Subject: Curved shears for jewellery benches

We equip jewellery schools and small workshops. Their students trim silver, gold, brass and solder sheet to round outlines and cut bezels to height. Straight snips leave flats on this work, so we want a hand tool of our own: small metal shears with blades that curve sideways, no flatter than a 120 mm radius. We expect to sell 10,000 pairs a year.

They must cut annealed brass up to 0.5 mm thick, cleanly, anywhere along the blades. That should take no more than 80 N of hand force, 100 mm behind the pivot. One hand feeds the sheet, so the tool must open by itself for the next bite. Each squeeze from that rest position should cut at least 15 mm. Closing the tool empty should take no more than 10 N at the same place, and the open handles must not span more than 90 mm, for smaller hands.

Students will try stock that is too thick. A full squeeze of 250 N must not bend or break anything. The edges should last 20,000 cuts in brass before sharpening, and a technician must be able to take up wear at the pivot with ordinary bench tools.

The shears live in a tool roll with pockets 200 mm long and 60 mm wide. They must stay shut in there, with no loose part to lose. Please keep them under 130 g and comfortable in a bare hand for an hour's work. The benches are indoors and dry, and users can be expected to oil their tools.

We can pay 12 euros a pair, packed. How and where they are made is up to you.

# The design

**What the hand and the sheet ask for**

Sheet is sheared only where the two edges cross. With the edges at 20 degrees to each other, the area cut at once in 0.5 mm sheet is 0.5² / (2 × tan 20°) = 0.34 mm². At about 250 MPa that is 86 N. I design for 150 N, to cover friction and worn edges.

The hardest place for the hand is the tip. With tips 41 mm from the pivot, 150 × 41 / 100 = 62 N at the grip. Return spring and friction bring this to about 70 N, under the 80 N allowed. Two simple crossed levers are therefore enough. A compound linkage would lower the force further, but its extra levers and pivots cost money and the brief doesn't need them.

The overload sets the strength. When the tool is at rest the edges cross 22 mm from the pivot. There, 250 N at the grip becomes 250 × 100 / 22 = 1,140 N on the blade and about 1,390 N on the pivot.

**Two levers in one plane**

The cheapest levers would be flat 3 mm strip, laid one on the other. Their handles would then lie 3 mm apart in height, so a 250 N squeeze would tilt the joint with 750 N mm and pry the blades apart. The shank, 5.9 mm wide at its slimmest, 35 mm behind the pivot, would also see 250 × 65 / (3 × 5.9² / 6) = 930 MPa.

Instead each lever is 6 mm thick in the shank and let down to 3 mm at the joint, so both handles lie in one plane. The same section then has a modulus of about 34 mm³ after its rounded corners, and sees about 480 MPa. Quenched and tempered 42CrMo4 yields at about 900. The lap is weaker: beside the shoulder it is 3 mm thick and about 8.4 mm wide, and sees 250 × 87 / (3 × 8.4² / 6) = 620 MPa, before the notch effect of the shoulder's 2 mm radius. The heels and shoulders of the lap stay clear until 1.5 degrees past shut, so they never stop the stroke before the grips do.

**Forgings, because of the price**

One lever fits in a block of about 180 x 32 x 10 mm, which weighs 450 g. The finished lever weighs under 55 g. At 12 euros a pair, milling away that much steel is out, and 10,000 pairs a year can carry forging dies. Forging asks for 7 degrees of draft and round corners on the handles. Machining is left to the joint, the blade, the shank and, on the front lever, the seat and recess for the return spring and two rivet holes.

The blades curve the same way, so one bends toward its outer face and the other toward its inner face. That takes two pairs of dies. Most of the rest is common. The front lever adds a longer flat, a recess and two rivet holes, and its pivot hole is reamed where the rear one is tapped.

**Curved edges that touch only where they cross**

The front blade's inner face is a convex cylinder of 103 mm radius, and it nests in the rear blade's concave face of 84 mm radius. The cylinders lie askew by 5 and 15 degrees, so the faces fall away behind the edges. Each tip is set 0.1 mm toward the other blade, which makes the edges press together at the crossing.

The edges are slightly crowned. Their crossing angle falls from about 30 degrees at rest to 20 at the tips. On the centre line the blades thin from 2.3 mm at the root to 1 mm at the tip, slim enough for bezel work. They are induction hardened to about 55 HRC; the shank stays tough.

**A pivot that can be tightened**

A riveted pivot is cheaper, but its wear can only be taken up by hammering, which is hard to judge. So a slotted screw passes through the front lever, threads into the rear one and is locked by a thin jam nut. Its journal stops 0.8 mm short of the rear lever, and the thread's run-out can sink about 0.4 mm into the chamfer of the tapped hole, which is the reserve for wear.

The load acts about 2 mm from the first thread. In an M4 screw, with a 3.14 mm root, the bending stress is 1,390 × 2 / 3.04 = 910 MPa, which is the yield of toughened bolt steel. In M5 x 0.5 it is 1,390 × 2 / 8.3 = 335 MPa.

**Opening by itself**

A coil spring between the shanks has no room near the pivot: 20 mm back, the shut gap is 2.5 mm. It would have to sit about 60 mm back, among the fingers. A leaf fits. It is riveted along the inside of the front handle, and its tip bears on the rear shank about 20 mm from the pivot.

The leaf is 1.2 mm thick and tapers from 5 to 1.5 mm wide. Closing the tool moves its tip about 6 mm. That takes some 23 N, or 23 × 46 / 1.2 = 880 MPa at its root, where spring steel at 48 HRC yields at about 1,400. That covers a single squeeze; its fatigue life over 20,000 cuts and more has still to be calculated. About the pivot this is 400 N mm, or 4 N at the hand.

The rest opening is 16 degrees. The span would reach 90 mm at about 21 degrees, and the leaf would have to travel further.

**Handles for a bare hand**

Bare steel handles thick enough to be comfortable would weigh about 140 g by themselves. So the steel is slimmer and carries a soft TPE grip, generally 1.5 mm thick. The handle ends turn inward and butt together just after the tips cross. They form the closing stop, and leave 29 mm between the grips for the fingers.

The front grip also covers most of the leaf, to guard against pinching. A dipped coat would run into the wedge behind the leaf and stiffen it. The grips are therefore moulded over the steel, and a fin in the front mould keeps that wedge open. The handle is recessed by up to 1 mm there to give the fin thickness.

**Staying shut in the roll**

A leather loop is riveted to the front handle and slips over the other one. It can't be mislaid, it is soft against the hand, and the leaf spring keeps it taut. A metal catch would need its own pivot and would put a hard edge under the fingers.

**Bought parts and assembly**

The jam nut, M3 washer, 2 x 10 solid rivet and 3 x 14 semi-tubular rivet are bought.

1. Mould the rear grip over the rear lever.
2. Rivet the leaf to the front lever, peen the rivet flush, and mould the front grip over both.
3. Set the keeper rivet through grip, handle, both leather ends and the washer.
4. Lay the front lever on the rear one and drive the screw until the play is gone.
5. Hold the screw, tighten the nut, oil the joint and make a test cut.

**Check against the brief**

*Curve:* met. The radius is 103 mm in front, and 84 mm at the rear, or about 99 mm along that edge.

*Hand force:* met by calculation, about 70 N at the tips.

*Clean cut in 0.5 mm brass anywhere along the blades:* missed toward the tips. A full cut may thrust the blades apart with some 30 N. I estimate a gap of 0.05 mm at 25 mm from the pivot, but 0.3 mm at the tips, still to be tested. Full thickness belongs in the throat, foil and bezel strip at the tips. This is the price of slim blades. The brief wants 0.5 mm cut there too, so both blades must be made thicker; how much has to be worked out from that thrust and proved by test cuts at the tips, and it will cost some room in tight bezels. The model that follows still has the slim blades, and can't be released until they are changed.

*Cut per squeeze:* met. It is 19 mm from 16 degrees, and still over 16 mm if a dry joint lets the tool open only 13.

*Opening by itself and closing empty:* met by estimate. The grip's hood stiffens the leaf, so closing takes 5 to 8 N; to be measured.

*Open span:* met, about 81 mm over the rivet head.

*250 N squeeze:* met by calculation in the shanks and the screw, with the stock 22 mm from the pivot, where the edges cross at rest. Thick stock at the tips, or deeper in the throat with the handles spread wider by hand, is to be tested. For the lap it isn't shown yet: the peak stress at the shoulder must be worked out before release, and the radius or the lap enlarged if it yields.

*20,000 cuts and an hour's comfort:* to be tested. The keeper rivet's nickel-plated head stands 1.8 mm proud of the front grip, under the bare hand; it has to be made flatter than the 1.5 mm grip wall, sunk into it and given a nickel-free finish.

*Wear at the pivot:* met, with a screwdriver and an 8 mm spanner.

*Pocket:* met, 178 mm long and about 51 mm wide when shut, with the loop on.

*Staying shut, nothing loose:* met by the riveted loop.

*Mass:* met, about 110 g.

*Price:* not costed. Forging, machining, moulding, assembly and packing have to be priced against the 12 euros before dies are ordered. Forging, the levers' common geometry and the bought fasteners serve it.

Two more weak spots remain. The hood over the leaf hangs by one thin flank, which folds at every squeeze, so its life needs a test. The leaf's tip slides on bare steel and needs the oil that the brief allows.

design.py (build123d, millimetres) builds the pieces and their assembly, and ends with product, the parts list, where each made piece names the folder of its shop programs. Its other words: bodies: what moves as one, the first standing still; joins: how the copies of a body hold; joints: a tree, each at 0 in the pose drawn; after: joints that move first; stops: copies that meet at the end of a range; springs: their two ends; order: each copy with the way it comes from, and how far; show: about six seconds of the product at work; stands: false if it is held, hung or bolted down; set: formed after fitting; flexes: a piece that bends as the hinge; bends: pressed aside as the other moves; in_place: wound, tied or threaded where it sits; yearly: how many are made in a year; spec: the ratings, loads, sizes and flows of such a product.

FILE: design.py
"""Jeweller's shears, 7 inch, with curved blades, a leaf spring and a leather keeper."""
from functools import cache
from math import copysign, pi, radians, sin, sqrt, tan

from build123d import *


# Halves. Each lies as in the shut tool: pivot at the origin, blade toward -x, joint face on z = 0, outer face up.
OPENING = 16                                    # from shut to released
SPREAD = 85                                     # further by hand, until each back meets the other half's shoulder
HALF = 3                                        # thickness at the joint; the shank has twice that
TIP, ROOT = -41, -11.5                          # x of the blade's ends
THROAT, CURVE_H = (ROOT, 4.25), 4.5             # from there both edges curve so far off the joint plane, on R100
SET = 0.1                                       # each tip leans so far toward the other blade: the edges press where they cross
RELIEF = {1: 5, -1: -15}                        # each curve lies askew, so that the inner face falls away behind the edge
EDGE = [(TIP, 0.3), (-24, 2.8), (-9, 4.5)]      # crowned cutting edge
BACK = [(TIP, -0.6), (-36, -3), (-25, -5.9), (-5, -7.6), (12, -6.8)]
EDGE_RAKE, BACK_RAKE = -10, 15                  # both lean in toward the outer face: an edge of 80 degrees
BEVEL, PLUNGE_R = 5, 3                          # the outer face falls toward the edge
ROOT_T, TIP_T = 2.3, 1                          # blade thickness on y = 0
SPINE_Y, SPINE_ANGLE = 5.8, 6.5                 # outer side of joint and shank
CROTCH, SHANK_ANGLE = (16, 0.6), 9.5            # inner side of the shank
HEEL_SKEW, HEEL_SLOPE, HEEL_R = 54, 55, 3       # undercut heel of the lap joint
SHOULDER_ANGLE, SHOULDER_SLANT, SHOULDER_R = 40, 30, 2
HEEL_AT, SHOULDER_AT = 1, 2                     # behind the crotch: they clear the other half to 1.5 degrees past shut
BRIGHT_END, RUN_OUT_R = 35, 6                   # the machined sides run out under the vinyl
COLLAR_AT, COLLAR = (28.5, 5.8), 8.5            # the shank as forged
DRAFT, FORGED_R = 7, 1.5                        # section of the forged handle
PAST = 15                                       # how far blanks and cuts reach past the outline

# Grips. Rows: x, y, width, height, and the swelling over the spring. The steel lies one wall inside.
GRIP = [(24, 5.1, 9.8, 8.8, 6.4), (36, 7, 10.3, 8.8, 2.7), (48, 9.1, 10.6, 8.8, 1.1), (62, 11.6, 10.8, 8.8, 1),
        (75, 13.7, 10.8, 8.8, 1.1), (89, 16.1, 10.5, 8.8, 0), (101, 18, 10, 8.8, 0), (112, 19.3, 9.3, 8.6, 0),
        (123.5, 17.6, 8.2, 8, 0), (131, 11.1, 7.2, 7.4, 0), (134.2, 2.5, 6.5, 6.8, 0)]
KEEPER_ROW = 7
# Half of a grip's section, from the outer side to the inner: shares of width, height and swelling.
GRIP_SECTION = [(0.5, 0, 0), (0.49, 0.23, 0), (0.42, 0.42, 0), (0.23, 0.49, 0), (0, 0.5, 0),
                (-0.23, 0.49, 0), (-0.42, 0.42, 0.1), (-0.49, 0.23, 0.87), (-0.5, 0, 1)]
GRIP_END = [(0, 1), (0.4, 0.96), (0.7, 0.86), (0.92, 0.68), (1, 0.5)]     # rounded end: shares of length and size
MOUTH, VINYL, LIP_R = 27.5, 1.5, 0.7

# Pivot
THREAD, PITCH = 5, 0.5                          # M5 x 0.5
BORE, LEAD_IN = THREAD, 0.2                     # reamed H7 in the front half, tapped in the rear
JOURNAL_D, JOURNAL_L = BORE - 0.03, 2.2         # stops short of the rear half, so that all play and wear are taken up
NECK_D, THREAD_AT = THREAD - 0.65 * PITCH, JOURNAL_L + 1.5 * PITCH      # run-out of the rolled thread
SCREW_L, POINT = 9.5, 0.4                       # with its chamfered end
HEAD_D, HEAD_H, HEAD_RIM, UNDER_R = 6.6, 2, 0.7, 0.2
SLOT_W, SLOT_DEPTH, SLOT_TURN = 1, 1.2, 105
NUT_AF, NUT_H = 8, 2.5                          # ISO 4035 M5 x 0.5 jam nut

# Leaf spring, measured along the shank's inner side from the crotch
LEAF_T, LEAF_TIP_W = 1.2, 1.5
LEAF_W, LEAF_CORNER = 5, 0.5                    # it widens toward the root, for an even stress
LEAF_ROOT, LEAF_FREE = 64, 48                   # its root, and where it leaves the handle
LEAF_BENDS = [(150, 15), (35, -8)]              # radius and turn of bow and toe; the toe reaches the other shank
PRELOAD = 1                                     # the free bow turns so much further: enough for the friction of the joint
LEAF_LAND = 1.4                                 # straight after each bend
RECESS, RECESS_R = [(23, 0), (45.5, 1)], 3      # the handle falls away behind the bow
ROOF_Z, ROOF_SLOPE = 2.8, 15                    # of the room behind the leaf, under the hood's thin flank
STUD_AT, STUD_GRIP = LEAF_ROOT - 6, 7.1         # the spring rivet's place, and the handle's width there
STUD_D, STUD_HEAD, STUD_DOME = 2.1, 3.5, 1.2    # DIN 660 rivet 2 x 10, swollen to its hole

# Keeper
STRAP_W, STRAP_T, STRAP_LAP = 10, 1.2, 4.5      # each end runs that far past the rivet
LOOP_L, LOOP_H, LOOP_LEAN = 40, 17, 12          # outside sizes, and its lean toward the handle ends
ARCH_R, ARCH_TURN, BIGHT_R = 120, 10, 5         # on the middle of the leather
FOLD_R = (2, 2.02 + STRAP_T)                    # of the inner and the outer end
FOLD_AT = FOLD_R[1] + STRAP_T / 2               # from the grip to where the legs begin
LEG_Z = (LOOP_H - STRAP_T) / 2
SWING = 35                                      # the loop bends so far to pass the handle ends
RIVET_D, RIVET_HEAD, RIVET_DOME, RIVET_RIM = 3, 5.8, 1.8, 0.6
CLINCH_D, CLINCH_H, CLINCH_BORE = 4.8, 0.8, 2.1             # rolled end
HOLE_PLAY = 0.1                                 # round the rivet
WASHER_D, WASHER_BORE, WASHER_T = 7, 3.2, 0.5   # ISO 7089 M3


def slope(angle):
    return tan(radians(angle))


def into_curve(point, curl):
    """How far a point of the blade lies past the skew line where its curve begins."""
    return max((Vector(THROAT) - point).rotate(Axis.Z, -RELIEF[curl]).X, 0)


def curve_radius(curl):
    height = CURVE_H - curl * SET
    return (into_curve(EDGE[0], curl) ** 2 + height**2) / (2 * height)


def rise(point, curl):
    """The z of the blade's inner face."""
    return curl * (curve_radius(curl) - sqrt(curve_radius(curl) ** 2 - into_curve(point, curl) ** 2))


def across(point, way):
    """An upright plane across the handle, with x toward the outer side."""
    return Plane(point, x_dir=(-way.Y, way.X), z_dir=way)


# Places on a half
CENTRE = Spline([row[:2] for row in GRIP])
STATIONS = [across(row[:2], CENTRE.tangent_at(Vector(row[:2]))) for row in GRIP]
SPINE = Location((0, SPINE_Y), SPINE_ANGLE)
SEAT = Location(CROTCH, SHANK_ANGLE)
HEEL = SEAT * Location((HEEL_AT, 0, HALF), (0, HEEL_SKEW, 0))
SHOULDER = Location((CROTCH[0], -CROTCH[1]), SHOULDER_ANGLE) * Pos(SHOULDER_AT - HALF * slope(SHOULDER_SLANT), 0)
STUD = SEAT * Location((STUD_AT, -LEAF_T, 0), (90, 0, 0))
STUD_TAIL = SEAT * Location((STUD_AT, STUD_GRIP, 0), (-90, 0, 0))
SEAT_L = {1: LEAF_ROOT, -1: BRIGHT_END - CROTCH[0]}         # on the front half the flat runs on under the leaf
KEEPER_SPAN = GRIP[KEEPER_ROW][2]
KEEPER = Location(Plane(STATIONS[KEEPER_ROW].origin, x_dir=STATIONS[KEEPER_ROW].z_dir)) * Pos(0, -KEEPER_SPAN / 2)
LEG_X = (LEG_Z + FOLD_R[0] * (pi / 2 - 1)) * slope(LOOP_LEAN)       # the skew folds carry the legs so far back


def forged_section(width, height):
    lean = height / 2 * slope(DRAFT)
    with BuildSketch() as outline:
        Polygon((width / 2, 0), (width / 2 - lean, height / 2), (lean - width / 2, height / 2), (-width / 2, 0))
        fillet(outline.vertices().group_by(Axis.Y)[-1], FORGED_R)
        mirror(about=Plane.XZ)
    return outline.sketch


def grip_section(width, height, swelling):
    ring = GRIP_SECTION + [(u, -v, s) for u, v, s in GRIP_SECTION[-2:0:-1]]
    with BuildSketch() as outline:
        with BuildLine():
            Spline([(u * width - s * swelling, v * height) for u, v, s in ring], periodic=True)
        make_face()
    return outline.sketch


def dome(diameter, height, rim):
    """Half the section of a domed head."""
    with BuildSketch() as head:
        with BuildLine():
            crown = TangentArc((0, height), (diameter / 2, rim), tangent=(1, 0))
            Polyline(crown @ 1, (diameter / 2, 0), (0, 0), crown @ 0)
        make_face()
    return head.sketch


def bar(outlines, end_y):
    """Outlines swept along the handle, one at each of its last rows, and rounded off at end_y."""
    planes = STATIONS[-len(outlines):]
    last, way = planes[-1].origin, planes[-1].z_dir
    reach = way * ((end_y - last.Y) / way.Y)
    with BuildPart() as body:
        path = CENTRE.edge().trim(planes[0].origin, last)
        sweep([plane * outline for plane, outline in zip(planes, outlines)], path, multisection=True)
        loft([across(last + reach * t, way * (1 - t) - (0, t)) * outlines[-1].scale(size) for t, size in GRIP_END])
    return body.part


@cache
def handle():
    """The steel under the vinyl, as forged"""
    outlines = [forged_section(width - 2 * VINYL, height - 2 * VINYL) for _, _, width, height, _ in GRIP[1:]]
    with BuildPart() as steel:
        add(bar(outlines, VINYL))
        loft([across(COLLAR_AT, Vector(1, 0)) * forged_section(COLLAR, COLLAR), STATIONS[1] * outlines[0]])
    return steel.part


def outer_arc(curl):
    """The blade's outer face on y = 0, as x and z from root to tip."""
    return TangentArc((ROOT, ROOT_T), (TIP, rise(EDGE[0], curl) + TIP_T), tangent=(-1, 0))


def raked(points, rake, curl):
    """Where a leaning side of the curved blade meets the joint plane."""
    return Spline([(x, y - rise((x, y), curl) * slope(rake)) for x, y in points])


@cache
def half(curl):
    """What both halves have. curl is 1 if the blade curves toward its outer face, -1 if toward its inner face."""
    collar = COLLAR_AT[0]
    with BuildPart() as lever:
        # shank, with the slanted shoulder of the lap
        with BuildSketch(SHOULDER * Rot(90, 0, 0)) as ramp:
            Polygon((-PAST, HALF), (-PAST, 0), (0, 0), (HALF * slope(SHOULDER_SLANT), -HALF), (collar, -HALF), (collar, HALF))
            fillet(ramp.vertices().sort_by_distance((0, 0))[0], SHOULDER_R)
        extrude(amount=PAST, both=True)
        split(bisect_by=Plane.YZ.offset(collar), keep=Keep.BOTTOM)
        # joint and blade
        with BuildSketch(Plane.XZ):
            Polygon((TIP, -3 * HALF), (ROOT / 2, 0), (collar, 0), (collar, HALF), (ROOT, HALF), (TIP, 3 * HALF))
        extrude(amount=PAST, both=True)
        # curved inner face, with its set and relief
        with BuildSketch(Location(THROAT, RELIEF[curl]) * Rot(90, 0, 0)):
            with BuildLine():
                inner = JernArc((0, 0), (-1, 0), curve_radius(curl), -curl * 25)
                Polyline(inner @ 1, ((inner @ 1).X, -PAST), (PAST, -PAST), (PAST, 0), inner @ 0)
            make_face()
        extrude(amount=2 * PAST, both=True, mode=Mode.SUBTRACT)
        # bevel of the outer face
        with BuildSketch(Plane.XZ):
            with BuildLine():
                add(outer := outer_arc(curl))
                plunge = JernArc(outer @ 0, (1, 0), PLUNGE_R, 90)
                Polyline(outer @ 1, (TIP - PAST, PAST), (ROOT + PLUNGE_R, PAST), plunge @ 1)
            make_face()
        extrude(amount=2 * PAST, dir=(0, 1, -slope(BEVEL)), both=True, mode=Mode.SUBTRACT)
        # bevels of the cutting edge and the back
        for points, rake, turn in ((EDGE, EDGE_RAKE, 90), (BACK, BACK_RAKE, -90)):
            with BuildSketch():
                with BuildLine():
                    add(side := raked(points, rake, curl))
                    Polyline(side @ 0, *[side @ t + (side % t).rotate(Axis.Z, turn) * 2 * PAST for t in (0, 1)], side @ 1)
                make_face()
            extrude(amount=PAST, dir=(0, slope(rake), 1), both=True, mode=Mode.SUBTRACT)
        # heel
        with BuildSketch(HEEL) as notch:
            Polygon((0, 0), (-2 * PAST / slope(HEEL_SLOPE), -2 * PAST), (collar, -2 * PAST), (collar, 0))
            fillet(notch.vertices().sort_by_distance((0, 0))[0], HEEL_R)
        extrude(amount=2 * PAST, both=True, mode=Mode.SUBTRACT)
        # handle, into which the shank's four faces run out
        add(handle())
        with Locations((collar, 0, 2 * HALF), (collar, 0, -2 * HALF)):
            Box(2 * PAST, 4 * PAST, 2 * HALF, mode=Mode.SUBTRACT)
        with BuildSketch(SPINE * Pos(BRIGHT_END + RUN_OUT_R, 0)):
            RectangleRounded(4 * PAST, 2 * PAST, RUN_OUT_R, align=(Align.MAX, Align.MIN))
        extrude(amount=PAST, both=True, mode=Mode.SUBTRACT)
        with BuildSketch(SEAT * Rot(90, 0, 0)):
            with Locations((HEEL_R, 0)):
                SlotOverall(SEAT_L[curl] + RUN_OUT_R - HEEL_R, 2 * RUN_OUT_R, align=(Align.MIN, Align.CENTER))
        extrude(amount=PAST, mode=Mode.SUBTRACT)
        # pivot
        with Locations((0, 0, HALF), Rot(X=180)):
            CounterSinkHole(BORE / 2, BORE / 2 + LEAD_IN, counter_sink_angle=90)
    return lever.part


@cache
def make_front_half():
    with BuildPart() as lever:
        add(half(1))
        with BuildSketch(SEAT):
            with BuildLine():
                floor = Line(RECESS)
                end = JernArc(floor @ 1, floor % 1, RECESS_R, -90)
                Line(end @ 1, floor @ 0)
            make_face()
        extrude(amount=PAST, both=True, mode=Mode.SUBTRACT)
        with Locations(STUD_TAIL):
            CounterSinkHole(STUD_D / 2, STUD_HEAD / 2, counter_sink_angle=90)
        with Locations(KEEPER * Rot(90, 0, 0)):
            Hole((RIVET_D + HOLE_PLAY) / 2)
    return lever.part


def make_rear_half():
    return half(-1)


def make_pivot_screw():
    with BuildPart() as screw:
        with BuildSketch(Plane.XZ) as profile:
            add(dome(HEAD_D, HEAD_H, HEAD_RIM))
            Rectangle(JOURNAL_D / 2, JOURNAL_L, align=(Align.MIN, Align.MAX))
            Rectangle(NECK_D / 2, SCREW_L, align=(Align.MIN, Align.MAX))
            with Locations((0, -SCREW_L)):
                Rectangle(THREAD / 2, SCREW_L - THREAD_AT, align=(Align.MIN, Align.MIN))
            fillet(profile.vertices().sort_by_distance((JOURNAL_D / 2, 0))[0], UNDER_R)
            chamfer(profile.vertices().sort_by_distance((THREAD / 2, -SCREW_L))[0], POINT)
        revolve()
        with Locations((0, 0, HEAD_H)):
            Box(2 * HEAD_D, SLOT_W, 2 * SLOT_DEPTH, mode=Mode.SUBTRACT)
    return screw.part


def make_jam_nut():
    with BuildPart() as nut:
        with BuildSketch():
            RegularPolygon(NUT_AF / 2, 6, major_radius=False)
            Circle(THREAD / 2, mode=Mode.SUBTRACT)
        extrude(amount=NUT_H)
    return nut.part


def leaf_line(depth=LEAF_T / 2, free=False):
    """Along the leaf from root to tip, so deep under the face that lies on the handle; as it sits, or free."""
    with BuildLine() as line:
        flat = Line((LEAF_ROOT, -depth), (LEAF_FREE, -depth))
        for (radius, sits), more in zip(LEAF_BENDS, (PRELOAD * free, 0)):
            turn = sits + more
            bend = JernArc(flat @ 1, flat % 1, radius * sits / turn + (LEAF_T / 2 - depth) * copysign(1, turn), turn)
            flat = Line(bend @ 1, bend @ 1 + (bend % 1) * LEAF_LAND)
    return line.wire()


def leaf_outline(tip):
    """The corners of the leaf seen on its face, with its tip at that x."""
    side = [(tip, LEAF_TIP_W), (LEAF_FREE, LEAF_W), (LEAF_ROOT, LEAF_W)]
    return [(x, way * width / 2) for way in (-1, 1) for x, width in side[::-way]]


def make_leaf_spring(free=False):
    with BuildPart() as leaf:
        with BuildSketch():
            trace(leaf_line(free=free), LEAF_T)
        extrude(amount=LEAF_W, both=True)
        with BuildSketch(Plane.XZ) as blank:
            Polygon(leaf_outline(leaf.part.bounding_box().min.X))
            fillet(blank.vertices().group_by(Axis.X)[-1], LEAF_CORNER)
            with Locations((STUD_AT, 0)):
                Circle(STUD_D / 2, mode=Mode.SUBTRACT)
        extrude(amount=PAST, both=True, mode=Mode.INTERSECT)
    return leaf.part


def make_spring_rivet():
    """As set: its tail is peened flush into the countersink."""
    with BuildPart() as rivet:
        with BuildSketch(Plane.XZ):
            add(dome(STUD_HEAD, STUD_DOME, STUD_DOME / 4))
            Rectangle(STUD_D / 2, LEAF_T + STUD_GRIP, align=(Align.MIN, Align.MAX))
        revolve()
        with Locations((0, 0, -LEAF_T - STUD_GRIP)):
            Cone(STUD_HEAD / 2, 0, STUD_HEAD / 2, align=(Align.CENTER, Align.CENTER, Align.MIN))
    return rivet.part


def hollow():
    """The room into which the leaf gives way. A fin of the mould keeps it, so it is open on the underside"""
    with BuildPart() as room:
        with BuildSketch(SEAT):
            with BuildLine():
                add(bow := Wire(leaf_line(0, free=True).order_edges()[1:]))
                Polyline(bow @ 1, ((bow @ 1).X, 0), *RECESS, bow @ 0)
            make_face()
        extrude(amount=PAST, both=True)
        with BuildSketch(SEAT * Plane.YZ.location):
            with Locations(Location((0, ROOF_Z), ROOF_SLOPE)):
                Rectangle(2 * PAST, PAST, align=(Align.CENTER, Align.MAX))
        extrude(amount=RECESS[-1][0], mode=Mode.INTERSECT)
    return room.part


def sleeve(front):
    """The outside of a grip."""
    with BuildPart() as vinyl:
        add(bar([grip_section(width, height, swelling * front) for _, _, width, height, swelling in GRIP], 0))
        split(bisect_by=Plane.YZ.rotated((0, 0, -OPENING / 2)).offset(MOUTH))
        fillet(vinyl.faces().sort_by(Axis.X)[0].edges(), LIP_R)
        if front:
            with Locations(KEEPER * Rot(90, 0, 0)):
                Hole((RIVET_D + HOLE_PLAY) / 2)
    return vinyl.part


def make_rear_grip():
    with BuildPart() as grip:
        add(sleeve(False))
        add(make_rear_half(), mode=Mode.SUBTRACT)
    return grip.part


def make_front_grip():
    """As moulded, over the free leaf."""
    with BuildPart() as grip:
        add(sleeve(True))
        add([make_front_half(), hollow(), SEAT * make_leaf_spring(free=True), STUD * make_spring_rivet()], mode=Mode.SUBTRACT)
    return grip.part


def loop_line():
    """The middle of the leather, from the lower leg round the bight to the upper; x = 0 at the folds."""
    apex = LOOP_L - FOLD_AT - STRAP_T / 2 - BIGHT_R + BIGHT_R / sin(radians(ARCH_TURN))
    knee = apex - LEG_Z / slope(ARCH_TURN)
    with BuildLine() as line:
        FilletPolyline((-FOLD_AT, -LEG_Z), (knee, -LEG_Z), (apex, 0), (knee, LEG_Z), (-FOLD_AT, LEG_Z), radius=[ARCH_R, BIGHT_R, ARCH_R])
    return line.wire()


def make_keeper_loop():
    with BuildPart() as loop:
        with BuildSketch(Location((LEG_X, -FOLD_AT), LOOP_LEAN - 90) * Rot(90, 0, 0)):
            trace(loop_line(), STRAP_T)
        extrude(amount=STRAP_W / 2, both=True)
        split(bisect_by=Plane.XZ.offset(FOLD_AT))
        # both ends fold flat onto the grip, one over the other
        for end, radius, way in zip(loop.faces().group_by(Axis.Y)[-1].sort_by(Axis.Z), FOLD_R, (1, -1)):
            fold = Axis(end.center() + (0, 0, way * radius), (1, 0, 0))
            turned = [Pos(X=-radius * radians(a) * slope(LOOP_LEAN)) * end.rotate(fold, way * a) for a in range(0, 91, 15)]
            loft(turned)
            tab = Vector(-slope(LOOP_LEAN), 0, way) * (LEG_Z - radius + STRAP_LAP)
            extrude(turned[-1], tab.length, dir=tab)
        with Locations(Plane.XZ):
            Hole((RIVET_D + HOLE_PLAY) / 2, FOLD_AT)
    return loop.part


def make_keeper_rivet():
    """As set."""
    length = KEEPER_SPAN + 2 * STRAP_T + WASHER_T
    with BuildPart() as rivet:
        with BuildSketch(Plane.XZ):
            add(dome(RIVET_HEAD, RIVET_DOME, RIVET_RIM))
            Rectangle(RIVET_D / 2, length, align=(Align.MIN, Align.MAX))
            with Locations((0, -length)):
                Rectangle(CLINCH_D / 2, CLINCH_H, align=(Align.MIN, Align.MAX))
        revolve()
        with Locations((0, 0, -length)):
            Hole(CLINCH_BORE / 2, CLINCH_BORE)
        fillet(rivet.edges().group_by(Axis.Z)[0], CLINCH_H / 2)
    return rivet.part


def make_washer():
    with BuildPart() as washer:
        with BuildSketch():
            Circle(WASHER_D / 2)
            Circle(WASHER_BORE / 2, mode=Mode.SUBTRACT)
        extrude(amount=WASHER_T)
    return washer.part


# Places in the product
PIVOT = Pos(Z=LOOP_H / 2)
FRONT = PIVOT * Rot(Z=OPENING / 2)
REAR = PIVOT * Rot(Z=-OPENING / 2) * Rot(X=180)
LOOP = FRONT * KEEPER

if __name__ == "__main__":
    assembly = Compound(children=[
        REAR * make_rear_half(),  # Rear half-1
        REAR * make_rear_grip(),  # Rear grip-1
        FRONT * make_front_half(),  # Front half-1
        FRONT * make_front_grip(),  # Front grip-1
        FRONT * SEAT * make_leaf_spring(),  # Leaf spring-1
        FRONT * STUD * make_spring_rivet(),  # Spring rivet-1
        LOOP * make_keeper_loop(),  # Keeper loop-1
        LOOP * Location((0, KEEPER_SPAN, 0), (-90, 0, 0)) * make_keeper_rivet(),  # Keeper rivet-1
        LOOP * Location((0, -2 * STRAP_T, 0), (90, 0, 0)) * make_washer(),  # Washer-1
        PIVOT * Location((0, 0, HALF), SLOT_TURN) * make_pivot_screw(),  # Pivot screw-1
        REAR * Location((0, 0, HALF)) * make_jam_nut(),  # Jam nut-1
    ])

product = {
    "name": "Jeweller's shears with curved blades",
    "yearly": 10000,
    "pieces": {
        "Front half": {"folder": "front_half", "material": "alloy steel 42CrMo4", "finish": "steel"},
        "Rear half": {"folder": "rear_half", "material": "alloy steel 42CrMo4", "finish": "steel",
                      "threads": [{"male": False, "d": THREAD, "pitch": PITCH, "from": [0, 0, 0], "to": [0, 0, HALF]}]},
        "Front grip": {"folder": "front_grip", "material": "TPE", "finish": "#bd2a08 plastic"},
        "Rear grip": {"folder": "rear_grip", "material": "TPE", "finish": "#bd2a08 plastic"},
        "Leaf spring": {"folder": "leaf_spring", "material": "spring steel", "finish": "steel"},
        "Keeper loop": {"folder": "keeper_loop", "material": "leather", "finish": "#bf4034 leather"},
        "Pivot screw": {"folder": "pivot_screw", "material": "bolt steel 23MnB4", "finish": "nickel",
                        "threads": [{"male": True, "d": THREAD, "pitch": PITCH, "from": [0, 0, -THREAD_AT], "to": [0, 0, -SCREW_L]}]},
        "Jam nut": {"bought": "ISO4035 M5x0.5"},
        "Washer": {"bought": "ISO7089 M3"},
        "Spring rivet": {"bought": "round-head solid rivet DIN 660 2 x 10", "finish": "steel", "material": "steel", "set": True},
        "Keeper rivet": {"bought": "oval-head semi-tubular rivet 3 x 14", "finish": "nickel", "material": "steel", "set": True},
    },

    "bodies": {
        "rear": ["Rear half-1", "Rear grip-1", "Pivot screw-1", "Jam nut-1"],
        "front": ["Front half-1", "Front grip-1", "Leaf spring-1", "Spring rivet-1", "Keeper rivet-1", "Washer-1"],
        "loop": ["Keeper loop-1"],
    },
    "joins": [
        # Handles and leaf are degreased and primed, so that the vinyl bonds to them
        ["Rear grip-1", "Rear half-1", "overmould"],
        ["Front grip-1", "Front half-1", "overmould"],
        ["Front grip-1", "Leaf spring-1", "overmould"],
        ["Spring rivet-1", "Front half-1", "stake"],
        # The rivet's hollow end is rolled over the washer, and clamps leather, grip and handle
        ["Keeper rivet-1", "Washer-1", "stake"],
    ],
    "joints": [
        # The screw is turned in until no play is left, and locked by the nut; the blades spring apart by their set as they close
        {"name": "cut", "type": "hinge", "on": "rear", "moves": "front", "at": PIVOT.position, "axis": [0, 0, -1],
         "range": [-SPREAD, OPENING], "after": {"keeper": SWING}},
        # The leather bends all along, and also swivels on its rivet; square to the handle it lies over the other grip's bow
        {"name": "keeper", "type": "hinge", "on": "front", "moves": "loop", "at": LOOP.position, "axis": [0, 0, 1],
         "range": [-LOOP_LEAN, SWING], "flexes": "Keeper loop-1"},
    ],
    "stops": [
        {"joint": "cut", "at": -SPREAD, "between": ["Front half-1", "Rear half-1"]},
        {"joint": "cut", "at": OPENING, "between": ["Front grip-1", "Rear grip-1"]},
    ],
    # The leaf's tip isn't fixed: it slides on the rear shank, and lifts off when the handles are spread
    "springs": [{"copy": "Leaf spring-1", "from": ["front", (FRONT * STUD).position],
                 "to": ["rear", (FRONT * SEAT * Pos(leaf_line() @ 1)).position]}],
    # The hood goes in with the leaf to which it is bonded, and its one thin flank folds: so it stays clear of the rear handle
    "bends": [["Front grip-1", "Rear grip-1"], ["Front grip-1", "Rear half-1"]],
    # The grips are moulded in place
    "order": [
        {"put": ["Rear half-1"]},
        {"put": ["Rear grip-1"], "in_place": "poured"},
        {"group": "front", "steps": [
            {"put": ["Front half-1"]},
            {"put": ["Leaf spring-1"], "from": (FRONT * STUD).z_axis.direction, "travel": 15},
            {"put": ["Spring rivet-1"], "from": (FRONT * STUD).z_axis.direction, "travel": 10},
            {"put": ["Front grip-1"], "in_place": "poured"},
            {"put": ["Keeper loop-1"], "from": -LOOP.y_axis.direction, "travel": 20},
            {"put": ["Washer-1"], "from": -LOOP.x_axis.direction, "travel": 15},
            {"put": ["Keeper rivet-1"], "from": LOOP.y_axis.direction, "travel": 20},
        ]},
        {"put": ["@front"], "from": [0, 0, 1], "travel": 20},
        {"put": ["Pivot screw-1"], "from": [0, 0, 1], "travel": 15},
        {"put": ["Jam nut-1"], "from": [0, 0, -1], "travel": 10},
    ],
    "show": [
        {"move": {"keeper": SWING}, "seconds": 0.7},
        *[{"move": {"cut": angle}, "seconds": 0.9} for angle in (OPENING, 0, OPENING, 0, OPENING)],
        {"move": {"keeper": -LOOP_LEAN}, "seconds": 1},
    ],
    "stands": False,
    "spec": {
        "size": [178, None, None], "grams": 110,
        # Rated for 0.5 annealed brass: 150 N at 25 from the pivot. The load is a full squeeze on stock that is too thick.
        "work": [{"drive": "cut", "by": "hand", "out": "cut", "travel": OPENING, "newtons": 150 * 25}],
        "loads": [{"joint": "cut", "newtons": 250}],
    },
}
